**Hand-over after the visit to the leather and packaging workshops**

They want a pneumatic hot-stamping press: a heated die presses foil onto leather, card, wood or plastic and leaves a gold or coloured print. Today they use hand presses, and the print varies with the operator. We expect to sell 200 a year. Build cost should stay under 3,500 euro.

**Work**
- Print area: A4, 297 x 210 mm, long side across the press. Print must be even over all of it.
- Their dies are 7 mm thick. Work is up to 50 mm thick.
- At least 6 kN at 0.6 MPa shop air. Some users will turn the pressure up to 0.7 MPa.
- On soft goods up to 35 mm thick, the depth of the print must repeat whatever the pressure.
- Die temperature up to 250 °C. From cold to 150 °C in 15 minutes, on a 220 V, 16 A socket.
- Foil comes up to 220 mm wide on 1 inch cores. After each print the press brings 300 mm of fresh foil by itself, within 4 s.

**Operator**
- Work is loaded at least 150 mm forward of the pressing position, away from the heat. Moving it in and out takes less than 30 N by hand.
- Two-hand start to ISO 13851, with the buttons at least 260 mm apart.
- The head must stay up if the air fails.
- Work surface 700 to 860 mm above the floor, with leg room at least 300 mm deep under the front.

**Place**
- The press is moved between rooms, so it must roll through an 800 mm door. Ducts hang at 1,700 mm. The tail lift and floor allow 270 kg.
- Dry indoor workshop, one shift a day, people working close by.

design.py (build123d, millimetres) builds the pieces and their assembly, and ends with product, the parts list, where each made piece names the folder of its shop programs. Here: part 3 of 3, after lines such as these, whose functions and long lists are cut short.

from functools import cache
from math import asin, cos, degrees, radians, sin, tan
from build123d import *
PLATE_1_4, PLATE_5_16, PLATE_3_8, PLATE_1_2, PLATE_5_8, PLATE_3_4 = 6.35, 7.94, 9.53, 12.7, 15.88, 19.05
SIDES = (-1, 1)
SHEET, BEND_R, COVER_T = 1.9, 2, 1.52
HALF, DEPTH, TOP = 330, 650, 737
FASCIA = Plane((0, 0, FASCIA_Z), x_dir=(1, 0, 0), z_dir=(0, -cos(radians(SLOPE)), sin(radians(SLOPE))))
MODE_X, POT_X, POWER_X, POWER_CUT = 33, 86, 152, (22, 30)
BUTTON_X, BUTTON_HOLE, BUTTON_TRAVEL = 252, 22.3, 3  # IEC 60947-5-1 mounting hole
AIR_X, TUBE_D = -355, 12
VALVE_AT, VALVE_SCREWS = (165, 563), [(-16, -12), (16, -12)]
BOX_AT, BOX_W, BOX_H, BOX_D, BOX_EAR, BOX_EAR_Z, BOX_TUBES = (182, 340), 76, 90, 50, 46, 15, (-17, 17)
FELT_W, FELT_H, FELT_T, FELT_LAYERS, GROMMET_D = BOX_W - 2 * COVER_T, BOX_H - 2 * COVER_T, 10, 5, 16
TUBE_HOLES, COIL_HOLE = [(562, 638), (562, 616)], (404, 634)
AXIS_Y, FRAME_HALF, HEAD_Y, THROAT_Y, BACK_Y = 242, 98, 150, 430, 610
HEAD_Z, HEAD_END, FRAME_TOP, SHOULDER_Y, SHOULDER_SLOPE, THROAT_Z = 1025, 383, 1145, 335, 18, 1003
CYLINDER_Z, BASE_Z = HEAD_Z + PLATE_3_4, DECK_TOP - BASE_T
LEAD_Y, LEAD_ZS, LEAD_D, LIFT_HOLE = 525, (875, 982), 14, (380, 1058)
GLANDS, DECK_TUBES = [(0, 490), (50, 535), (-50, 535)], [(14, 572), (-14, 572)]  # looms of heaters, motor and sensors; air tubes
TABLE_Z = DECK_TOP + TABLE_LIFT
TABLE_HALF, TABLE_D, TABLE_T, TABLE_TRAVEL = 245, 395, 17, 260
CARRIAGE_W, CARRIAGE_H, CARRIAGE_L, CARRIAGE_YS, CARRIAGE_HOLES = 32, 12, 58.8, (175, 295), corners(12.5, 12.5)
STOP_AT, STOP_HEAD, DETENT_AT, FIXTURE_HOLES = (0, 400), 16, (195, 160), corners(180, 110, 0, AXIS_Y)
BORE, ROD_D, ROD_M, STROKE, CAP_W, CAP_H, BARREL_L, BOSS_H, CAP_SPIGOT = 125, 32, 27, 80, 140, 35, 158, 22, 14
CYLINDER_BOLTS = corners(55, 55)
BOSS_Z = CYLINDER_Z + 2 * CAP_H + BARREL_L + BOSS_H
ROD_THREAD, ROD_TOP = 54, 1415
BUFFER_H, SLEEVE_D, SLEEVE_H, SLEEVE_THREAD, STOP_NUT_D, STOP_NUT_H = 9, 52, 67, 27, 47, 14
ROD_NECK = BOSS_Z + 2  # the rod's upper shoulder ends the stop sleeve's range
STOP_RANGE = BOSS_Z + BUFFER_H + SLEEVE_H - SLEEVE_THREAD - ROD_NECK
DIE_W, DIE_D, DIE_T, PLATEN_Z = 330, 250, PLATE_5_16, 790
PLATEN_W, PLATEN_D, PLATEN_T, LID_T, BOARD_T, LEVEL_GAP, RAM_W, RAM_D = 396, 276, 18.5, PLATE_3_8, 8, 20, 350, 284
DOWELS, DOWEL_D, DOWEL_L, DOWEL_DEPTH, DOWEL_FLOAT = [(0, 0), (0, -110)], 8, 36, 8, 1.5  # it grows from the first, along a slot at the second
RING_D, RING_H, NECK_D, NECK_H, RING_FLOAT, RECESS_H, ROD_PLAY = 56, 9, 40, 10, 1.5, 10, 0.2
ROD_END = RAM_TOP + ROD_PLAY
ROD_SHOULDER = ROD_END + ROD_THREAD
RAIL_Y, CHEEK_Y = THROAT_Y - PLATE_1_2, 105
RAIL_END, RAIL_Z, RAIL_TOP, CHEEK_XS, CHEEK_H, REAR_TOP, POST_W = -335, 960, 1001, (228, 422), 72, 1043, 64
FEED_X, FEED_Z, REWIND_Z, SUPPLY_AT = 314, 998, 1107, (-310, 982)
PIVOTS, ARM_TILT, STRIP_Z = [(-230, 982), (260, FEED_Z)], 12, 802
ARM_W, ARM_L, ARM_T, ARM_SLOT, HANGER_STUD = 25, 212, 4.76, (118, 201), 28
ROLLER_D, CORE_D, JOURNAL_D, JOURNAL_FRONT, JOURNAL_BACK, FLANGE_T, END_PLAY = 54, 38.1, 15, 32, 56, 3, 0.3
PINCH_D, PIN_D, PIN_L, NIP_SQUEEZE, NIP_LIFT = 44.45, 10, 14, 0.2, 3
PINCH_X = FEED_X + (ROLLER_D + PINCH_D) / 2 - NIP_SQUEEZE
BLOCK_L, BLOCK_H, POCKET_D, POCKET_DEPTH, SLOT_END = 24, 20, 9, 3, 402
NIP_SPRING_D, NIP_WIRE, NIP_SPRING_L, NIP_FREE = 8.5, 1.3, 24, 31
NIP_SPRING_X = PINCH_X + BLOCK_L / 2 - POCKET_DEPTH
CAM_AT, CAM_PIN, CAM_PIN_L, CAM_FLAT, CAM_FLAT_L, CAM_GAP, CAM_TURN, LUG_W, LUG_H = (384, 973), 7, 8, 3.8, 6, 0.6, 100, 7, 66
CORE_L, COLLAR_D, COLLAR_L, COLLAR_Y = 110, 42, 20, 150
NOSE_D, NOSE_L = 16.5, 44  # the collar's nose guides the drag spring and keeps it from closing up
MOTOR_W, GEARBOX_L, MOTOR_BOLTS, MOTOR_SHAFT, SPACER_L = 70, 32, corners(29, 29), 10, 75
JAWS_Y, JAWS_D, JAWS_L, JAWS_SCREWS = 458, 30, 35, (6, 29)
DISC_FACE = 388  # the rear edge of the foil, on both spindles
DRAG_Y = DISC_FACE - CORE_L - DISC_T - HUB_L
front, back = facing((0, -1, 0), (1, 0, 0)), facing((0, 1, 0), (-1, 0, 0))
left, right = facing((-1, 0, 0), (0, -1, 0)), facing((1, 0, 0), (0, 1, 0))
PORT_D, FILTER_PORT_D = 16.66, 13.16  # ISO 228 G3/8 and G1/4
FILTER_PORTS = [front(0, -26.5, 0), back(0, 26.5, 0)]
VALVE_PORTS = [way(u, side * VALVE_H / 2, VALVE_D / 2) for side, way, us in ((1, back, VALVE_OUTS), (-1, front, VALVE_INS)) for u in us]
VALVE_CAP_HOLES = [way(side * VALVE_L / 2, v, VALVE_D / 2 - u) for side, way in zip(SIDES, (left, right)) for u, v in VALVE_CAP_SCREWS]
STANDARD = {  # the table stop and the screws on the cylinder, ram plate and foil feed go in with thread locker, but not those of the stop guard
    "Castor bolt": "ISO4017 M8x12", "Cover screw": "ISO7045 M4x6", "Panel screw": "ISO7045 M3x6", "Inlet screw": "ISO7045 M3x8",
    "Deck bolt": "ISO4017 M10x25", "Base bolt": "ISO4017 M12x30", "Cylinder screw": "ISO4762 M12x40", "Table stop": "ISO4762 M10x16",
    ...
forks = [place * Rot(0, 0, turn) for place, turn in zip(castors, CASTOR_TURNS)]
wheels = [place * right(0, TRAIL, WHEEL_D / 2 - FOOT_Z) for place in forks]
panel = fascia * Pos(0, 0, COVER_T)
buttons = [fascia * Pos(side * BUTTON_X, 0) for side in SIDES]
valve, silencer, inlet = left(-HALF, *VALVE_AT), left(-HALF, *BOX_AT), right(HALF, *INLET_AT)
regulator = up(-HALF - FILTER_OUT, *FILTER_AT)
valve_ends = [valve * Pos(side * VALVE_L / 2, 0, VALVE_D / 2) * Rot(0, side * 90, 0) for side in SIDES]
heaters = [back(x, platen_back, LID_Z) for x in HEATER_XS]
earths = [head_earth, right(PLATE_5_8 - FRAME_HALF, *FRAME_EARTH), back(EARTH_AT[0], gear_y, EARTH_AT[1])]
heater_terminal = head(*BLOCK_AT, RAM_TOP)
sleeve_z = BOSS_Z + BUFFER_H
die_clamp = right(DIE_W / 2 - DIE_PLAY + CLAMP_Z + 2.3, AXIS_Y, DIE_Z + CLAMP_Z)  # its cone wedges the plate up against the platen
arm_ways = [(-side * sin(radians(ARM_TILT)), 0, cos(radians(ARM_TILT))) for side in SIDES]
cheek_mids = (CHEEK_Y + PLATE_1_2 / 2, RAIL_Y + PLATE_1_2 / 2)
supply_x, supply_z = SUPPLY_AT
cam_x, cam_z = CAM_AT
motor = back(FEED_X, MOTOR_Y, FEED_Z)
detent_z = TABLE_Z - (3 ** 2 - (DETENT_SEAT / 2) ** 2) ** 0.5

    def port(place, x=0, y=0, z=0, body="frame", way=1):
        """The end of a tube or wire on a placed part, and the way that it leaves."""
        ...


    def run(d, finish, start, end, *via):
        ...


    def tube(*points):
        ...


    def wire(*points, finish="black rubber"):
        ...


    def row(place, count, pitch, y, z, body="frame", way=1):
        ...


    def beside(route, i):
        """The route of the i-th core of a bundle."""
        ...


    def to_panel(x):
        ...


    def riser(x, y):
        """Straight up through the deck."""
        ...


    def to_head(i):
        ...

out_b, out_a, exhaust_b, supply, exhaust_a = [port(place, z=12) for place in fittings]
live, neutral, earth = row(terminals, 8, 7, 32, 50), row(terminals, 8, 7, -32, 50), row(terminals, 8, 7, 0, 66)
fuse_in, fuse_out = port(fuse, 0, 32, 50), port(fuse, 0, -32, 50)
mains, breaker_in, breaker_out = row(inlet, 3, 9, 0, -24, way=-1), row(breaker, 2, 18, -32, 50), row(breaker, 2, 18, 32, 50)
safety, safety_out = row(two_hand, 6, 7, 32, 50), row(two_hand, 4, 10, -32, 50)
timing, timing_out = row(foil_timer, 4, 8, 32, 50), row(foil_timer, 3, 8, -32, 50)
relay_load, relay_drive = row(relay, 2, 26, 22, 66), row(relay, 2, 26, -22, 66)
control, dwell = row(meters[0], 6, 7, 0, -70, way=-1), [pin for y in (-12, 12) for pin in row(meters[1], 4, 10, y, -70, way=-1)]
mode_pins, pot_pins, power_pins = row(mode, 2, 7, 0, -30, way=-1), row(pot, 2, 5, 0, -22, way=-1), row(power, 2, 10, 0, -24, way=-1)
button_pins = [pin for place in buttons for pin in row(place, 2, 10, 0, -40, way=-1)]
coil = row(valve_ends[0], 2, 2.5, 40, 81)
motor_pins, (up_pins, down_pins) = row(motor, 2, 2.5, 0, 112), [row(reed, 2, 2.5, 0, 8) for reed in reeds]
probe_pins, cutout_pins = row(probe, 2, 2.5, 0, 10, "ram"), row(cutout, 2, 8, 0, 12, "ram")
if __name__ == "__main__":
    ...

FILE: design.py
    block_pins = row(heater_terminal * back(0, 10, 7), 2, 20, 0, 0, "ram")
    head_lug, frame_lug, cabinet_lug = [port(place, 0, 11, 4, body) for place, body in zip(earths, ("ram", "frame", "frame"))]
    top_port, bottom_port = [back(0, AXIS_Y + CAP_W / 2, z) for z in (BOSS_Z - BOSS_H - CAP_H / 2, CYLINDER_Z + CAP_H / 2)]
    coil_route = [(120, 520, 480), (-150, 500, 580), (-290, COIL_HOLE[0], COIL_HOLE[1] - 1), (-HALF - 2, COIL_HOLE[0], COIL_HOLE[1] - 1), (AIR_X, 360, 620)]
    motor_route = [(50, 535, 480), *riser(*GLANDS[1]), (50, 535, 910), (70, LEAD_Y, LEAD_ZS[1] - 1), (110, LEAD_Y, LEAD_ZS[1] - 1), (220, 615, 985), (285, 645, FEED_Z)]
    sensor_x, sensor_y = GLANDS[2]
    up_route = [(-50, 540, 480), *riser(sensor_x - 1, sensor_y + 2.5), (-55, 550, 980), (-40, 400, 1075), (-30, 350, 1100), (-25, 340, 1160)]
    down_route = [(-50, 200, 590), (-45, 480, 600), *riser(sensor_x - 1, sensor_y), (-45, 535, 975), (-32, 400, 1075), (-20, 345, 1110)]
    probe_route = [(-110, 250, 585), (-60, 470, 590), *riser(sensor_x - 1, sensor_y - 2.5), (-55, 528, 855), (-75, LEAD_Y, LEAD_ZS[0] - 1), (-115, LEAD_Y, LEAD_ZS[0] - 1),
                   (-215, 480, 866), ("ram", (-195, 400, 838)), ("ram", (-130, 412, 812))]
    EARTH = "#6fae2b plastic"
    cables = [
        tube(port(regulator * FILTER_PORTS[0], z=15), supply, (-372, 320, 362), (AIR_X - TUBE_D - 1, 175, 440)),
        *[tube(exhaust, port(silencer * back(u, BOX_H / 2 - 20, -HALF - AIR_X))) for exhaust, u in zip((exhaust_b, exhaust_a), BOX_TUBES)],
        tube(out_a, port(top_port, z=26), (AIR_X - 5, 270, 678), (-372, 430, 686), (-385, 535, 662),
             (-HALF - 12, *TUBE_HOLES[0]), (-HALF, *TUBE_HOLES[0]), (-280, *TUBE_HOLES[0]), (-120, 585, 600), (-5, 580, 615), *riser(*DECK_TUBES[0]), (35, 530, 950), (50, 460, 1020),
             (20, 360, 1085), (0, 350, 1150), (0, 370, 1225)),
        tube(out_b, port(bottom_port, z=26), (AIR_X, 280, 660), (-362, 420, 668), (-370, 530, 640),
             (-HALF - 12, *TUBE_HOLES[1]), (-HALF, *TUBE_HOLES[1]), (-280, *TUBE_HOLES[1]), (-120, 565, 580), (-30, 570, 605), *riser(*DECK_TUBES[1]), (20, 525, 945), (35, 455, 1015)),
        # Pilot line: the check valve in the lower port holds the head up if the air fails, and opens with the down stroke
        run(4, "#ff4a1c plastic", *[port(place * left(-11, 0, 14)) for place in (top_port, bottom_port)], (35, 326, 1230), (35, 326, 1090)),
        # Wires are 1.5 mm2, glass-sleeved at the platen, and run in looms that the glands grip and ties hold to the ram plate; they are drawn singly
        # Earth: the cabinet's stud, and from there a wire each to frame, platen, motor, coil, valve and panel
        wire(mains[1], cabinet_lug, (120, 560, 330), (-17, 480, 440), finish=EARTH), wire(cabinet_lug, earth[0], (60, 470, 430), finish=EARTH),
        wire(earth[1], frame_lug, (40, 500, 560), (-50, 500, 650), finish=EARTH), wire(earth[2], head_lug, *to_head(1), ("ram", (70, 412, 850)), finish=EARTH),
        wire(earth[3], port(motor, 0, 2.5, 112), *beside(motor_route, -1)), wire(earth[4], port(valve_ends[0], 0, 42.5, 81), *beside(coil_route, -1)),
        # valve and panel take theirs on tabs
        wire(earth[5], port(valve, *VALVE_SCREWS[0], -5, way=-1), (60, 480, 500), (-150, 440, 590), (-280, 230, 570), finish=EARTH),
        wire(earth[6], port(panel, 0, -20, -COVER_T, way=-1), *to_panel(0), finish=EARTH),
        # Mains: inlet, breaker, power switch, and the control fuse ahead of all but the heaters
        wire(mains[0], breaker_in[0], (100, 520, 290)), wire(mains[2], breaker_in[1], (100, 530, 280)),
        wire(breaker_out[0], power_pins[0], *to_panel(POWER_X)), wire(fuse_in, power_pins[1], *to_panel(POWER_X + 8)),
        wire(fuse_out, live[0], (40, 480, 370)), wire(breaker_out[1], neutral[0], (60, 490, 385)),
        # Heat: controller, solid-state relay, cut-out, four heaters side by side
        wire(live[1], control[0], *to_panel(-160)), wire(neutral[1], control[1], *to_panel(-154)),
        *[wire(a, b, *to_panel(-148 + 6 * i)) for i, (a, b) in enumerate(zip(relay_drive, control[2:4]))],
        *[wire(a, b, *beside(probe_route, i)) for i, (a, b) in enumerate(zip(control[4:], probe_pins))],
        wire(fuse_in, relay_load[0], (10, 480, 470)), wire(relay_load[1], cutout_pins[0], *to_head(0)),
        wire(cutout_pins[1], block_pins[0], ("ram", (-20, 412, 850))), wire(neutral[2], block_pins[1], *to_head(-1)),
        *[wire(a, b, ("ram", ((a[1].X + b[1].X) / 2, 404 + 3 * i, 850))) for place in heaters for i, (a, b) in enumerate(zip(row(place, 2, 5, 0, -8, "ram"), block_pins))],
        # Stroke: both buttons close the two-hand relay, which feeds the coil through the dwell timer's closed contact. The timer is always powered;
        # the head-down switch starts it, its contact opens when the time is up, and the relay's back contact resets it when the buttons are let go
        wire(live[3], safety[0], (80, 470, 430)), wire(neutral[3], safety[1], (80, 480, 390)),
        *[wire(a, b, *to_panel(b[1].X)) for a, b in zip(safety[2:], button_pins)],
        wire(live[2], dwell[0], *to_panel(-66)), wire(neutral[4], dwell[1], *to_panel(-60)),
        *[wire(a, b, *beside(down_route, i)) for i, (a, b) in enumerate(zip(dwell[4:6], down_pins))],
        *[wire(a, b, *to_panel(b[1].X)) for a, b in zip(safety_out[2:], dwell[6:])],
        wire(live[4], safety_out[0], (80, 500, 385)), wire(safety_out[1], dwell[2], *to_panel(-50)),
        wire(dwell[3], coil[0], (-38, 200, 580), (-40, 400, 585), *coil_route[1:]), wire(neutral[5], coil[1], *beside(coil_route, 1)),
        # Foil: mode switch, head-up switch, foil timer and its knob, motor
        wire(live[5], mode_pins[0], *to_panel(MODE_X - 4)), wire(timing[0], mode_pins[1], *to_panel(MODE_X + 4)), wire(neutral[6], timing[1], (100, 470, 385)),
        *[wire(a, b, *beside(up_route, i)) for i, (a, b) in enumerate(zip(timing[2:], up_pins))],
        *[wire(a, b, *to_panel(b[1].X)) for a, b in zip(timing_out, pot_pins)],
        *[wire(a, b, *beside(motor_route, i)) for i, (a, b) in enumerate(zip((timing_out[2], neutral[7]), motor_pins))],
    ]

    # Parts list
    def made(material, finish, *names):
        return {name: {"folder": name.lower().replace(" ", "_"), "material": material, "finish": finish} for name in names}

    def bought(unit, material, grams, finish, *threads):
        return {"bought": unit, "material": material, "grams": grams, "finish": finish, "threads": list(threads)}

    def thread(male, d, pitch, z0, z1, place=Location()):
        return {"male": male, "d": d, "pitch": pitch, "from": (place * Pos(0, 0, z0)).position, "to": (place * Pos(0, 0, z1)).position}

    WHITE, BLUE, DARK = "#dfe6f2 paint", "#1b84d8 paint", "#26363f paint"
    STEEL, TURNING, ALLOY = "mild steel S235", "free-cutting steel 11SMnPb30", "aluminium 6061-T6"
    CYLINDER = "air cylinder, bore 125, stroke 80, through rod, 10 bar, with G1/2 throttle fittings, pilot check valve and two reed switches"
    VALVE = "pilot-operated valve 5/2, G3/8, spring return, 8 bar"
    FILTER = "filter-regulator, 0.5 to 7 bar, with wall bracket"
    SLIDE, BEARING = "linear ball guide MGN15, rail 470 with two MGN15H carriages, 9.1 kN static each", "flanged ball bearing F6801-2Z, 12 x 21 x 5"
    HOT_SCREWS = ("Platen bolt", "Lid screw", "Heater screw", "Die stop", "Platen earth screw")
    CASTOR, MOTOR = "swivel castor 75 mm, 100 kg", "synchronous gear motor with capacitor, 220 V 25 W, 30 rpm, 2 Nm"
    BUTTON, DETENT = "push button 22 mm, green, 1 NO, 250 V 3 A", "ball plunger M10 x 19 with locking patch, 6 mm acetal ball, stroke 2, 12 N"
    pieces = {
        **made(STEEL, WHITE, "Left foot rail", "Right foot rail", "Rail cap", "Castor pad", "Inner wall", "Left wall", "Right wall", "Hood", "Rear cover",
               "Frame side", "Head plate", "Front plate", "Back plate", "Base plate"),
        **made(STEEL, BLUE, "Deck", "Silencer box", "Ram plate", "Carrier plate", "Foil rail", "Front cheek"),
        **made(STEEL, "#3f7fe8 paint", "Control panel"), **made(STEEL, "#f0c42c paint", "Guard", "Stop guard"),
        **made(STEEL, "blackened steel", "Bed", "Table", "Runner", "Table bar", "Die rail", "Release lever"), **made(ALLOY, "#3a3c3e anodised aluminium", "Die plate"),
        **made("structural steel S355", "nickel", "Stripper arm"), **made("stainless steel 304", "stainless steel", "Handle"),
        **made("aluminium 5052-H32", "#55524e paint", "Nameplate"), **made("aluminium 5052-H32", "aluminium", "Belt guard"),
        **made(TURNING, "blackened steel", "Stop sleeve", "Stop nut", "Tie rod", "Stripper bar", "Roller core", "Lifting ring", "Release cam", "Rewind housing"),
        **made(TURNING, "nickel", "Coupling", "Foil disc", "Rewind disc", "Collar", "Hand knob", "Pinch roller"),
        **made("steel C45", "chrome", "Guide rod"), **made("alloy steel 42CrMo4", "blackened steel", "Supply spindle", "Rewind shaft", "Hanger rod"),
        **made("phosphor bronze", "nickel", "Guide bush", "Slotted bush"), **made("phosphor bronze", "bronze", "Roller bush"), **made("brass C360", "brass", "Pinch block"),
        **made(ALLOY, "aluminium", "Platen", "Platen lid", "Drive pulley", "Rewind pulley"),
        **made("spring steel", "zinc steel", "Drag spring"), **made("spring steel", "blackened steel", "Nip spring"),
        **made("acetal (POM)", "#c9ccd2 plastic", "Buffer"), **made("TPU", "black rubber", "Table buffer"),
        **made("rubber NBR", "#4a4e57 rubber", "Roller sleeve"), **made("felt", "grey felt", "Silencer felt"),
        **{name: {"bought": size, "finish": "stainless steel" if name in HOT_SCREWS else "blackened steel" if name == "Switchgear nut" else "zinc steel"}
           for name, size in STANDARD.items()},
        "Insulator": bought("silicone-bonded mica board for 500 C, 396 x 276 x 8, supplied cut and drilled", "mica", 1850, "#15181c paint"),
        "Ball rail": bought(SLIDE, "steel", 499, "steel"),
        "Carriage": bought(SLIDE, "steel", 92, "steel", *[thread(False, 3, 0.5, 0, 4, Pos(x, y)) for x, y in CARRIAGE_HOLES]),
        "Die clamp": bought("set screw with cone point ISO 4027 M5 x 25", "stainless steel", 3, "stainless steel", thread(True, 5, 0.8, 0, 22.7)),
        "Dowel": {"bought": f"ISO2338 {DOWEL_D}x{DOWEL_L}", "finish": "steel"}, "Gland": {"bought": "GLAND M16", "finish": "black plastic"},
        "Grease nipple": bought("grease nipple DIN 71412 M6", "steel", 3, "zinc steel", thread(True, 6, 1, 0, -4.5)),
        "Nameplate rivet": bought("grooved pin with round head ISO 8746, 2 x 6", "steel", 0.2, "nickel"),
        "Bearing outer ring": bought(BEARING, "steel", 4.5, "steel"), "Bearing inner ring": bought(BEARING, "steel", 2.5, "steel"),
        "Motor spacer": bought("hexagon stand-off M5 x 75, male and female", "steel", 31, "zinc steel", thread(True, 5, 0.8, 0, -8), thread(False, 5, 0.8, SPACER_L, SPACER_L - 15)),
        "Jaw coupling": bought("flexible jaw coupling 30 x 35 with urethane spider, bores 15 and 10, 7 Nm", "aluminium", 50, "aluminium",
                               *[thread(False, 6, 1, JAWS_D / 2, bore / 2, back(0, 0, z)) for bore, z in zip((JOURNAL_D, MOTOR_SHAFT), JAWS_SCREWS)]),
        "Platen earth lug": bought("ring lug M4 of pure nickel, for 650 C", "nickel", 0.7, "nickel"),
        "Platen earth washer": bought("conical spring washer DIN 6796 M4, stainless", "stainless steel", 0.3, "stainless steel"),
        "Box grommet": bought("grommet 16 x 12, tight on the tube", "rubber", 1, "#1b84d8 rubber"),
        "Deck grommet": bought("sleeve grommet 17 x 12 for 10 mm plate", "rubber", 1.5, "black rubber"),
        "Castor plate": bought(CASTOR, "steel", 300, "black paint"), "Castor fork": bought(CASTOR, "steel", 250, "black paint"),
        "Braked castor fork": bought(CASTOR, "steel", 300, "black paint"), "Castor wheel": bought(CASTOR, "PA6", 130, "#77726f plastic"),
        "Cylinder bottom cap": bought(CYLINDER, "aluminium", 1500, DARK, *[thread(False, 12, 1.75, 0, -25, Pos(x, y)) for x, y in CYLINDER_BOLTS]),
        "Cylinder barrel": bought(CYLINDER, "aluminium", 1400, "aluminium"), "Cylinder top cap": bought(CYLINDER, "aluminium", 1500, DARK, *[thread(False, 12, 1.75, 0, -25, Pos(x, y)) for x, y in CYLINDER_BOLTS]),
        "Piston rod": bought(CYLINDER, "steel", 4200, "chrome", thread(True, ROD_M, 2, ROD_END, ROD_SHOULDER), thread(True, ROD_M, 2, ROD_NECK, ROD_TOP)),
        "Head-up switch": bought(CYLINDER, "PA6", 15, "black plastic"), "Head-down switch": bought(CYLINDER, "PA6", 15, "black plastic"),
        "Rod nut": bought("thin nut M27 x 2", "steel", 90, "blackened steel", thread(False, ROD_M, 2, 0, 13.5)),
        "Platen washer": bought("conical spring washer DIN 6796 M8", "spring steel", 3, "blackened steel"),
        "Rod cap": bought("thread cap for M27", "TPE", 5, "#3d6cf0 plastic"),
        "Detent body": bought(DETENT, "steel", 7, "blackened steel", thread(True, 10, 1.5, 0, -19)), "Detent ball": bought(DETENT, "acetal (POM)", 0.2, "white plastic"),
        "Heater": bought("cartridge heater 9.5 x 254, 220 V 500 W", "stainless steel", 90, "stainless steel"),
        "Thermocouple": bought("thermocouple type K, M6", "stainless steel", 8, "stainless steel", thread(True, 6, 1, 0, -12)),

        "Cut-out": bought("thermal cut-out 320 C, 250 V 16 A, shrouded, M4 stud", "ceramic", 10, "white plastic", thread(True, 4, 0.7, 0, -7)),
        "Heater terminal": bought("shrouded ceramic terminal block, 2 poles, 250 V 16 A", "ceramic", 25, "#30302e plastic"),
        "Motor": bought(MOTOR, "aluminium", 1100, "black paint"), "Motor shaft": bought(MOTOR, "steel", 30, "steel"),
        "Belt": bought("round belt 3 x 310, stretched 7% as fitted", "TPU", 3, "#1f4a3c rubber"),
        "Nip screw": bought("set screw with dog point ISO 4028 M8 x 45", "steel", 15, "blackened steel", thread(True, 8, 1.25, 0, 41)),
        "Foil core": {**bought("foil roll 110 wide on a 1 inch core, nearly spent", "card", 20, "aluminium"), "prop": True},
        "Valve body": bought(VALVE, "aluminium", 450, "#5c5244 paint", *[thread(False, PORT_D, 1.337, 0, -10, place) for place in VALVE_PORTS],
                             *[thread(False, 4, 0.7, 0, -9, place) for place in VALVE_CAP_HOLES]),
        "Valve coil": bought("solenoid pilot with coil and plug, 220 V 5 W", "PA6", 150, "black plastic"), "Valve end cap": bought(VALVE, "PA6", 30, "black plastic"),
        "Valve fitting": bought("push-in fitting G3/8 for 12 mm tube", "brass", 25, "nickel", thread(True, PORT_D, 1.337, 0, -8)),
        "Filter body": bought(FILTER, "aluminium", 400, "#b9b5a8 paint", thread(False, 36, 1.5, 24, 14), thread(False, 10, 1, 0, -8, left(-26.5, 0, 0)),
                              *[thread(False, FILTER_PORT_D, 1.337, 0, -10, place) for place in FILTER_PORTS]),
        "Outlet fitting": bought("push-in fitting G1/4 for 12 mm tube", "brass", 25, "nickel", thread(True, FILTER_PORT_D, 1.337, 0, -8)),
        "Air inlet": bought("quick-coupling nipple G1/4", "brass", 25, "nickel", thread(True, FILTER_PORT_D, 1.337, 0, -8)),
        "Filter knob": bought(FILTER, "PA6", 150, "black plastic", thread(True, 36, 1.5, 24, 16)),
        "Gauge": bought("pressure gauge 40 mm, 10 bar, M10 x 1", "steel", 60, "black paint", thread(True, 10, 1, 0, -7)),
        "Temperature controller": bought("temperature controller 48 x 48, type K, 0 to 300 C, 220 V 3 W", "ABS V0", 150, "#30343c plastic"),
        "Dwell timer": bought("on-delay timer 48 x 48 with start and reset inputs, 0.1 to 9.9 s, 220 V 2 W", "ABS V0", 130, "#30343c plastic"),
        "Mode switch": bought("latching push switch 16 mm, 250 V 3 A", "stainless steel", 15, "stainless steel", thread(True, 16, 1, 0, -12)),
        "Foil time knob": bought("panel potentiometer 100k with knob", "PA6", 15, "black plastic", thread(True, 10, 0.75, 0, -12)),
        "Power switch": bought("rocker switch 30 x 22, 250 V 16 A", "PA6", 15, "#e0302c plastic"),

        "Button body": bought(BUTTON, "PA6", 25, "#2a9d6c plastic", thread(True, 22, 1, 0, -14)), "Button cap": bought(BUTTON, "PA6", 3, "#3fd39a plastic"),
        "Button nut": bought("panel nut M22 x 1", "steel", 8, "zinc steel", thread(False, 22, 1, 0, 5)),
        "Mains inlet": bought("appliance inlet IEC 60320 C20, 250 V 16 A", "PA6", 25, "black plastic"),
        "Earth lug": bought("ring lug M4", "copper", 0.7, "tin"), "Earth lock washer": bought("serrated lock washer DIN 6798 M4", "steel", 0.3, "zinc steel"),
        "DIN rail": bought("DIN rail 35 x 7.5", "steel", 70, "zinc steel"),
        "Breaker": bought("circuit breaker, 2 poles, 250 V 16 A", "PA6", 200, "white plastic"),
        "Control fuse": bought("fuse holder for DIN rail with a slow 2 A fuse, 250 V", "PA6", 60, "white plastic"),
        "Two-hand relay": bought("two-hand safety relay, 0.5 s, 220 V 3 W", "PA6", 250, "yellow plastic"),
        "Foil timer": bought("one-shot timer relay 0.1 to 5 s, 220 V 2 W", "PA6", 100, "grey plastic"),
        "Terminal block": bought("terminal block, 3 rows of 8 bridged poles for live, neutral and earth, 250 V 32 A", "PA6", 120, "grey plastic"),
        "Solid-state relay": bought("solid-state relay 250 V 25 A with cover, on a heat sink", "aluminium", 280, "black plastic"),
        "Blind grommet": bought("blind grommet 16", "rubber", 1.5, "black rubber"), "Grommet": bought("grommet 9 x 6.5", "rubber", 0.3, "black rubber"),
        "Tube grommet": bought("grommet 16 x 12.5", "rubber", 1, "#dfe6f2 rubber"), "Lead grommet": bought("sleeve grommet 14 x 10 for 16 mm plate", "rubber", 1.5, "black rubber"),
    }
    for name, z0, z1 in (("Stop sleeve", SLEEVE_H - SLEEVE_THREAD, SLEEVE_H), ("Stop nut", 0, STOP_NUT_H), ("Lifting ring", -RING_H, NECK_H)):
        pieces[name]["threads"] = [thread(False, ROD_M, 2, z0, z1)]
    pieces["Hanger rod"]["threads"] = [thread(True, 8, 1.25, -HANGER_STUD, -3)]
    nip_thread = thread(False, 8, 1.25, SLOT_END, CHEEK_XS[1], right(0, FEED_Z, PLATE_1_2 / 2))
    pieces["Front cheek"]["threads"] = [nip_thread]
    pieces["Foil rail"]["threads"] = [nip_thread, thread(False, 8, 1.25, 0, PLATE_1_2, Pos(*PIVOTS[0]))]

    def copies(text):
        """Copy names from a list such as "Table, Runner 1-2, Set screw 3"."""
        names = []
        for item in text.split(", "):
            name, _, numbers = item.rpartition(" ") if item[-1].isdigit() else (item, "", "1")
            names += [f"{name}-{i}" for i in range(int(numbers.split("-")[0]), int(numbers.split("-")[-1]) + 1)]
        return names

    def joined(how, these, those):
        return [[a, b, how] for a in copies(these) for b in copies(those)]

    def put(text, way, travel=60):
        return {"put": [text] if text[0] == "@" else copies(text), "from": list(way), "travel": travel}

    def group(name, first, *steps):
        return {"group": name, "steps": [{"put": copies(first)}, *steps]}

    def joint(name, kind, moves, place, axis, on="frame", **more):
        return {"name": name, "type": kind, "on": on, "moves": moves, "at": place, "axis": axis, **more}

    ABOVE, BELOW, BEFORE, BEHIND, LEFT, RIGHT = (0, 0, 1), (0, 0, -1), (0, -1, 0), (0, 1, 0), (-1, 0, 0), (1, 0, 0)
    OUT, IN = FASCIA.z_dir, -FASCIA.z_dir
    fork_names = ["Castor fork-1", "Braked castor fork-1", "Castor fork-2", "Braked castor fork-2"]
    stop_turns, drag_travel = STOP_RANGE * 360 / 2, DRAG_Y - COLLAR_Y - NOSE_L

    product = {
        "name": "Pneumatic hot-foil stamping press",
        "yearly": 200,
        "pieces": pieces,
        "bodies": {
            "frame": [],
            "ram": copies("Piston rod, Rod cap, Rod nut, Lifting ring, Coupling, Coupling bolt 1-4, Ram plate, Guide rod 1-2, Guide bolt 1-2, Levelling stud 1-4, Stud lock nut 1-4, "
                          "Levelling nut 1-8, Carrier plate, Dowel 1-2, Insulator, Platen lid, Lid screw 1-4, Platen, Platen washer 1-8, Platen bolt 1-4, Die rail 1-2, "
                          "Die stop 1-2, Heater 1-4, Heater screw 1-4, Thermocouple, Cut-out, Platen earth lug, Platen earth washer, Platen earth screw, "
                          "Heater terminal, Block screw, Guard, Guard screw 1-2"),
            "die plate": ["Die plate-1"], "die clamp": ["Die clamp-1"], "release": copies("Release cam, Release lever, Set screw 10"),
            "stop sleeve": ["Stop sleeve-1"], "stop nut": ["Stop nut-1"], "detent ball": ["Detent ball-1"],
            "table": copies("Table, Ball rail 1-2, Slide screw 1-14, Runner 1-2, Runner screw 1-6, Table stop, Table bar, Bar washer 1-2, Bar screw 1-2, Handle, Handle screw 1-2"),
            "roller": copies("Roller core, Roller sleeve, Hand knob, Drive pulley, Jaw coupling, Motor shaft, Set screw 3-5, Set screw 9"),
            "pinch blocks": copies("Pinch block 1-2"), "pinch roller": ["Pinch roller-1"],
            "rewind": copies("Rewind shaft, Bearing inner ring 1-2, Rewind pulley, Rewind disc 1-2, Set screw 6-8"), "foil roll": ["Foil core-1"], "drag disc": ["Foil disc-2"],
            "left stripper": copies("Stripper arm 1-2, Stripper bar 1, Stripper washer 1-2, Stripper screw 1-2"),
            "right stripper": copies("Stripper arm 3-4, Stripper bar 2, Stripper washer 3-4, Stripper screw 3-4"),
            "left button": ["Button cap-1"], "right button": ["Button cap-2"],
            **{f"fork {i}": [name] for i, name in enumerate(fork_names, 1)}, **{f"wheel {i}": [f"Castor wheel-{i}"] for i in range(1, 5)},
        },
        "joins": [  # welds: MIG, stitched on sheet and fillets on the frame
            *joined("weld", "Left foot rail", "Rail cap 1, Rail cap 3, Castor pad 1-2, Left wall"),
            *joined("weld", "Right foot rail", "Rail cap 2, Rail cap 4, Castor pad 3-4, Right wall"),
            *joined("weld", "Left wall, Right wall", "Inner wall, Hood"),
            *joined("weld", "Frame side 1-2", "Head plate, Front plate, Back plate, Base plate"),
            # these nuts are clinched: the sheet flows into a groove in their shanks
            *joined("press", "Cover nut 1-3, Wall nut 1-4", "Left wall"), *joined("press", "Cover nut 4-6, Inlet nut 1-2", "Right wall"),
            *joined("press", "Panel nut 1-6", "Hood"), *joined("press", "Switchgear nut 1-5", "Inner wall"),
            *joined("press", "Guide bush, Slotted bush", "Head plate"), *joined("press", "Roller bush 1, Rewind housing", "Foil rail"),
            *joined("press", "Bearing outer ring 1-2", "Rewind housing"), *joined("press", "Bearing inner ring 1-2", "Rewind shaft"),
            *joined("press", "Dowel 1-2", "Carrier plate"), *joined("press", "Nameplate rivet 1-4", "Front plate"),  # the ridges of their grooves grip
            *joined("press", "Roller bush 2", "Front cheek"), *joined("press", "Rod cap", "Piston rod"),
            *joined("glue", "Nameplate", "Front plate"), *joined("glue", "Roller sleeve", "Roller core"), *joined("glue", "Silencer felt 1-5", "Silencer box"),
            *joined("glue", "Table buffer", "Bed"),
            *joined("snap", "Box grommet 1-2", "Silencer box"), *joined("snap", "Deck grommet 1-2", "Deck"),
            *joined("snap", "Temperature controller, Dwell timer, Power switch", "Control panel"),
            *joined("snap", "Control fuse, Breaker, Two-hand relay, Foil timer, Terminal block", "DIN rail"),
            *joined("snap", "Blind grommet", "Inner wall"), *joined("snap", "Grommet, Tube grommet 1-2", "Left wall"),
            *joined("snap", "Lead grommet 1", "Frame side 1"), *joined("snap", "Lead grommet 2", "Frame side 2"),
        ],
        "joints": [
            joint("ram", "slide", "ram", (0, AXIS_Y, HEAD_Z), ABOVE, range=[0, STROKE], holds_by="load"),
            joint("stop", "screw", "stop sleeve", (0, AXIS_Y, sleeve_z), ABOVE, "ram", pitch=2, range=[-stop_turns, 0], after={"ram": STROKE},
                  holds_by=["Stop nut-1", "Stop sleeve-1"]),
            joint("stop lock", "screw", "stop nut", (0, AXIS_Y, sleeve_z + SLEEVE_H), ABOVE, "ram", pitch=2, range=[-stop_turns, 0],
                  after={"ram": STROKE, "stop": -stop_turns}),
            joint("table", "slide", "table", (0, AXIS_Y, TABLE_Z), BEFORE, range=[0, TABLE_TRAVEL], holds_by=["Detent ball-1", "Table-1"]),
            joint("detent", "slide", "detent ball", (*DETENT_AT, detent_z), ABOVE, range=[-2, 0]),
            joint("die clamp", "screw", "die clamp", die_clamp.position, RIGHT, "ram", pitch=0.8, range=[0, 30 * 360], after={"ram": STROKE}, comes_out=True),
            joint("die", "slide", "die plate", (0, AXIS_Y, PLATEN_Z), BEFORE, "ram", range=[0, PLATEN_D], after={"ram": STROKE, "die clamp": 720},
                  comes_out=True, holds_by=["Die clamp-1", "Die plate-1"]),
            joint("release", "hinge", "release", (cam_x, AXIS_Y, cam_z), BEFORE, range=[0, CAM_TURN]),
            joint("feed", "hinge", "roller", (FEED_X, AXIS_Y, FEED_Z), BEFORE),
            joint("nip", "slide", "pinch blocks", (PINCH_X, AXIS_Y, FEED_Z), RIGHT, range=[0, NIP_LIFT]),  # each block can also give by itself
            joint("pinch", "hinge", "pinch roller", (PINCH_X, AXIS_Y, FEED_Z), BEFORE, "pinch blocks"),
            joint("rewind", "hinge", "rewind", (FEED_X, RAIL_Y, REWIND_Z), BEFORE),
            joint("supply", "hinge", "foil roll", (supply_x, DISC_FACE, supply_z), BEFORE),
            joint("drag", "slide", "drag disc", (supply_x, DRAG_Y, supply_z), BEFORE, range=[0, drag_travel]),
            # collar and discs slide to suit the foil's width, and the nip screws set its grip; they stand as set
            # the arms also swivel about their clamp screws
            *[joint(f"{hand} stripper", "slide", f"{hand} stripper", (x, CHEEK_Y, z), way, holds_by=pair,
                    range=[(z - STRIP_Z) / cos(radians(ARM_TILT)) - end for end in ARM_SLOT[::-1]])
              for hand, (x, z), way, pair in zip(("left", "right"), PIVOTS, arm_ways, (["Arm washer-1", "Stripper arm-1"], ["Arm washer-3", "Stripper arm-3"]))],
            *[joint(f"{hand} button", "slide", f"{hand} button", place.position, IN, range=[0, BUTTON_TRAVEL]) for hand, place in zip(("left", "right"), buttons)],
            *[joint(f"swivel {i}", "hinge", f"fork {i}", place.position, ABOVE) for i, place in enumerate(forks, 1)],
            *[joint(f"wheel {i}", "hinge", f"wheel {i}", place.position, place.z_axis.direction, f"fork {i}") for i, place in enumerate(wheels, 1)],
        ],
        "stops": [
            {"joint": "ram", "at": 0, "between": ["Stop sleeve-1", "Buffer-1"]},
            {"joint": "ram", "at": STROKE, "between": ["Piston rod-1", "Cylinder top cap-1"]},
            {"joint": "stop", "at": -stop_turns, "between": ["Stop sleeve-1", "Piston rod-1"]},
            {"joint": "drag", "at": 0, "between": ["Foil disc-2", "Foil core-1"]},
            {"joint": "drag", "at": drag_travel, "between": ["Foil disc-2", "Collar-1"]},
            {"joint": "die", "at": 0, "between": ["Die plate-1", "Die stop-1"]},
            *[{"joint": "release", "at": end, "between": ["Release lever-1", "Lever stop-1"]} for end in (0, CAM_TURN)],
            {"joint": "table", "at": 0, "between": ["Table bar-1", "Bed-1"]},
            {"joint": "table", "at": TABLE_TRAVEL, "between": ["Table stop-1", "Table buffer-1"]},
        ],
        "couples": [
            # the foil runs between these two rollers
            {"follows": "pinch", "drive": "feed", "between": ["Pinch roller-1", "Roller sleeve-1"], "friction": True},
            # an empty core between the rewind discs runs 22% faster than the foil, and the belt slips by as much
            {"follows": "rewind", "drive": "feed", "between": ["Rewind pulley-1", "Drive pulley-1"], "belt": "Belt-1"},
        ],
        "followers": [{"joint": "detent", "between": ["Detent ball-1", "Table-1"], "toward": 1},
                      {"joint": "nip", "between": ["Pinch block-1", "Release cam-1"], "toward": -1}],
        "springs": [
            *[{"copy": f"Nip spring-{i}", "from": ["pinch blocks", [NIP_SPRING_X, y, FEED_Z]], "to": ["frame", [NIP_SPRING_X + NIP_SPRING_L, y, FEED_Z]]}
              for i, y in enumerate(cheek_mids, 1)],
            {"copy": "Drag spring-1", "from": ["drag disc", [supply_x, DRAG_Y, supply_z]], "to": ["frame", [supply_x, COLLAR_Y, supply_z]]},
        ],
        "cables": cables,
        "order": [
            group("left rail", "Left foot rail", put("Castor pad 1-2", BELOW), put("Rail cap 1", BEFORE), put("Rail cap 3", BEHIND)),
            group("right rail", "Right foot rail", put("Castor pad 3-4", BELOW), put("Rail cap 2", BEFORE), put("Rail cap 4", BEHIND)),
            group("left wall", "Left wall", put("Cover nut 1-3", BEFORE, 10), put("Wall nut 1-4", RIGHT, 10)),
            group("right wall", "Right wall", put("Cover nut 4-6", BEFORE, 10), put("Inlet nut 1-2", LEFT, 10)), group("hood", "Hood", put("Panel nut 1-6", IN, 10)),
            {"put": ["Inner wall-1"]}, put("Switchgear nut 1-5", BEFORE, 10),
            *[{"put": [f"@{hand} wall"], "path": [[2.5 * side, 0, 0], [0, 0, -30], [100 * side, 0, 0]]} for hand, side in zip(("left", "right"), SIDES)],
            put("@left rail", BELOW), put("@right rail", BELOW), put("@hood", ABOVE, 220),
            *[put(f"Castor plate {i}, {name.replace('-', ' ')}, Castor wheel {i}", BELOW) for i, name in enumerate(fork_names, 1)],
            put("Castor bolt 1-16", BELOW, 16),
            group("coupling", "Coupling", put("Lifting ring", BELOW)),
            group("ram plate", "Ram plate", put("Guide rod 1-2", ABOVE), put("Guide bolt 1-2", BELOW),
                  put("Heater terminal", ABOVE), put("Block screw", ABOVE)),
            group("carrier", "Carrier plate", put("Dowel 1-2", ABOVE)),
            group("platen", "Platen", put("Platen lid", ABOVE), put("Lid screw 1-4", ABOVE), put("Heater 1-4", BEHIND, 280), put("Heater screw 1-4, Die stop 1-2, Die rail 1-2", BELOW),
                  put("Thermocouple, Cut-out, Platen earth lug", BEHIND), put("Platen earth washer", BEHIND), put("Platen earth screw", BEHIND),
                  put("Insulator", ABOVE), put("@carrier", ABOVE), put("Platen washer 1-4", ABOVE), put("Platen washer 5-8", ABOVE), put("Platen bolt 1-4", ABOVE, 70),
                  put("Die plate", BEFORE, 280), put("Die clamp", RIGHT), put("Levelling stud 1-4", ABOVE), put("Stud lock nut 1-4", ABOVE), put("Levelling nut 1-4", ABOVE)),
            group("table", "Table", put("Ball rail 1, Carriage 1-2", BELOW), put("Ball rail 2, Carriage 3-4", BELOW), put("Slide screw 1-14, Table stop", BELOW),
                  put("Runner 1-2", BELOW), put("Runner screw 1-6", ABOVE), put("Table bar", BEFORE), put("Bar washer 1-2", BEFORE),
                  put("Bar screw 1-2", BEFORE), put("Handle", BEFORE), put("Handle screw 1-2", BEFORE)),
            group("bed", "Bed", put("Table buffer", ABOVE), put("@table", ABOVE), put("Carriage screw 1-16", BELOW), put("Detent body, Detent ball", BELOW)),
            group("press", "Frame side 1", put("Head plate", BEFORE, 260), put("Base plate", ABOVE), put("Back plate", BEHIND, 260), put("Frame side 2", RIGHT, 90),
                  put("Front plate", BEFORE), put("Guide bush, Slotted bush", ABOVE), put("Grease nipple 1-2", BEHIND), put("Nameplate", BEFORE), put("Nameplate rivet 1-4", BEFORE),
                  put("Lead grommet 1", LEFT), put("Lead grommet 2", RIGHT),
                  put("Cylinder bottom cap, Cylinder barrel, Cylinder top cap, Piston rod, Head-up switch, Head-down switch", ABOVE, 300), put("Cylinder screw 1-4", BELOW),
                  put("Buffer", ABOVE, 130), put("Stop sleeve", ABOVE, 130), put("Stop nut", ABOVE), put("Rod cap", ABOVE), put("Rod nut", BELOW),
                  put("@coupling", BELOW),  # the ring is set for the rod's play and jammed before the ram plate covers it
                  {"put": ["@ram plate"], "path": [[0, 0, -60], [0, -320, 0]]}, put("Coupling bolt 1-4", BELOW), {"put": ["@platen"], "path": [[0, 0, -32], [-450, 0, 0]]},
                  put("Levelling nut 5-8", ABOVE), put("Guard", BEFORE), put("Guard screw 1-2", BEFORE),
                  put("Stop guard", ABOVE, 160), put("Stop guard screw 1-2", ABOVE),
                  put("@bed", BEFORE, 450), put("Base bolt 1-4", BELOW)),
            put("Deck", ABOVE), put("Gland 1-3, Deck grommet 1-2", ABOVE), put("@press", ABOVE, 150), put("Deck bolt 1-4", BELOW),
            put("Earth lug 1", RIGHT), put("Earth lock washer 1", RIGHT), put("Earth screw", RIGHT),
            group("roller", "Roller core", put("Roller sleeve", BEFORE, 330)),
            group("cheek", "Front cheek", put("Roller bush 2", BEHIND)),
            group("feed", "Foil rail", put("Roller bush 1, Rewind housing", BEFORE), put("Tie rod 1-4", BEFORE), put("Tie screw 1-4", BEHIND), put("@roller", BEFORE),
                  put("Pinch block 1", BEFORE), put("Pinch roller", BEFORE, 330), put("Release cam", BEFORE, 330), put("Pinch block 2", BEFORE), put("@cheek", BEFORE), put("Tie screw 5-8", BEFORE),
                  {"put": ["Nip spring-1"], "path": [[3.5, 0, 0], [0, -20, 0]]}, {"put": ["Nip spring-2"], "path": [[3.5, 0, 0], [0, 20, 0]]},
                  put("Lever stop", BEHIND), put("Release lever", BEHIND), put("Set screw 10", ABOVE, 25),
                  put("Nip screw 1-2", RIGHT), put("Nip nut 1-2", RIGHT), put("Hand knob", BEFORE), put("Drive pulley", BEHIND), put("Set screw 3", ABOVE, 25), put("Set screw 4", RIGHT, 30),
                  put("Bearing outer ring 1, Bearing inner ring 1", BEFORE), put("Bearing outer ring 2, Bearing inner ring 2", BEHIND),
                  put("Rewind shaft", BEFORE, 80), put("Rewind disc 1", BEFORE, 330), put("Rewind disc 2", BEFORE), put("Rewind pulley", BEHIND),
                  put("Set screw 6-8", ABOVE, 25), {"put": ["Belt-1"], "in_place": "wound"},  # the endless belt is stretched over its pulleys
                  put("Jaw coupling", BEHIND), put("Set screw 9", RIGHT), put("Motor spacer 1-4", BEHIND), put("Belt guard", BEHIND, 90),
                  put("Motor, Motor shaft", BEHIND), put("Motor screw 1-4", BEHIND, 100), put("Set screw 5", RIGHT)),
            put("@feed", RIGHT, 560), put("Rail screw 1-4", BEFORE, 30),
            put("Supply spindle, Hanger rod", BEFORE), put("Spindle screw", BEHIND), put("Foil disc 1", BEFORE, 460), put("Foil core", BEFORE, 460),
            put("Foil disc 2", BEFORE, 350), put("Drag spring", BEFORE, 310), put("Collar", BEFORE, 240), put("Set screw 1-2", ABOVE, 25),
            put("Stripper arm 2", BEHIND, 250), {"put": ["Stripper arm-4"], "path": [[-60, 0, 0], [0, 250, 0]]},
            put("Arm washer 2, Arm washer 4", BEHIND, 250), put("Arm nut, Arm screw 3", BEHIND, 250),
            put("Stripper bar 1-2", BEFORE), put("Stripper arm 1, Stripper arm 3", BEFORE), put("Arm washer 1, Arm washer 3, Stripper washer 1, Stripper washer 3", BEFORE),
            put("Arm screw 1-2, Stripper screw 1, Stripper screw 3", BEFORE), put("Stripper washer 2, Stripper washer 4", BEHIND), put("Stripper screw 2, Stripper screw 4", BEHIND),
            group("valve", "Valve body, Valve end cap", put("Valve coil", BEHIND), put("Valve cap screw 1-2", BEHIND, 90), put("Valve cap screw 3-4", BEFORE),
                  put("Valve fitting 1-2", ABOVE), put("Valve fitting 3-5", BELOW)),
            put("@valve", LEFT), put("Filter body, Filter knob", LEFT), put("Gauge", LEFT), put("Outlet fitting", BEFORE), put("Air inlet", BEHIND),
            group("silencer", "Silencer box", put("Box grommet 1-2", ABOVE), *[put(f"Silencer felt {i}", RIGHT) for i in range(FELT_LAYERS, 0, -1)]), put("@silencer", LEFT),
            put("Valve screw 1-2, Box screw 1-2, Grommet, Tube grommet 1-2", LEFT), put("Filter bolt 1-2", LEFT, 14), put("Filter nut 1-2", RIGHT),
            group("panel", "Control panel", put("Temperature controller, Dwell timer, Mode switch, Foil time knob, Power switch", OUT, 80), put("Mode nut, Knob nut", IN)),
            put("@panel", OUT, 80), put("Panel screw 1-6", OUT, 10), put("Button body 1, Button cap 1", OUT), put("Button body 2, Button cap 2", OUT), put("Button nut 1-2", IN, 45),
            put("Mains inlet", RIGHT), put("Inlet screw 1-2", RIGHT), put("DIN rail, Solid-state relay, Earth lug 2", BEHIND),
            put("Earth lock washer 2", BEHIND), put("Switchgear screw 1-4, Cabinet earth screw", BEHIND),
            put("Control fuse, Breaker, Two-hand relay, Foil timer, Terminal block", BEHIND), put("Blind grommet", BEFORE),
            put("Rear cover", BEHIND), put("Cover screw 1-6", BEHIND),
        ],

        "show": [
            {"move": {"ram": STROKE}, "seconds": 0.7},
            {"move": {"table": TABLE_TRAVEL, "feed": 180, "supply": -335}, "seconds": 1},
            {"move": {"table": 0}, "seconds": 1},
            {"move": {"left button": BUTTON_TRAVEL, "right button": BUTTON_TRAVEL}, "seconds": 0.3},
            {"move": {"ram": 0}, "seconds": 0.7},
            {"move": {"ram": 0}, "seconds": 0.6},
            {"move": {"ram": STROKE, "left button": 0, "right button": 0}, "seconds": 0.7},
            {"move": {"feed": 360, "supply": -670}, "seconds": 1},
        ],
        "carries": [{"on": ["Table-1"], "newtons": 150}],
        "spec": {
            "volts": 220, "watts": 2040, "hot": {**dict.fromkeys(copies("Heater 1-4, Platen, Platen lid, Die plate"), 300), "Heater terminal-1": 115},
            "size": [None, None, 1502],
            "flows": [{"of": "air", "bar": 7, "bore": 7, "in": (regulator * FILTER_PORTS[1] * Pos(0, 0, 4)).position,
                       "out": (regulator * FILTER_PORTS[0] * Pos(0, 0, 4)).position}],  # it goes on through tubes and valve to the cylinder
            "work": [{"drive": "ram", "by": "fluid", "out": "ram", "travel": STROKE, "newtons": 6500, "rated": 8030}],  # at the full 0.7 MPa; 6880 N at 0.6
            "loads": [{"on": "Table-1", "newtons": 8000, "way": BELOW, "at": (0, AXIS_Y, TABLE_Z + TABLE_T)},
                      {"on": "Cylinder bottom cap-1", "newtons": 8000, "way": ABOVE, "at": (0, AXIS_Y, CYLINDER_Z)}],
        },
    }
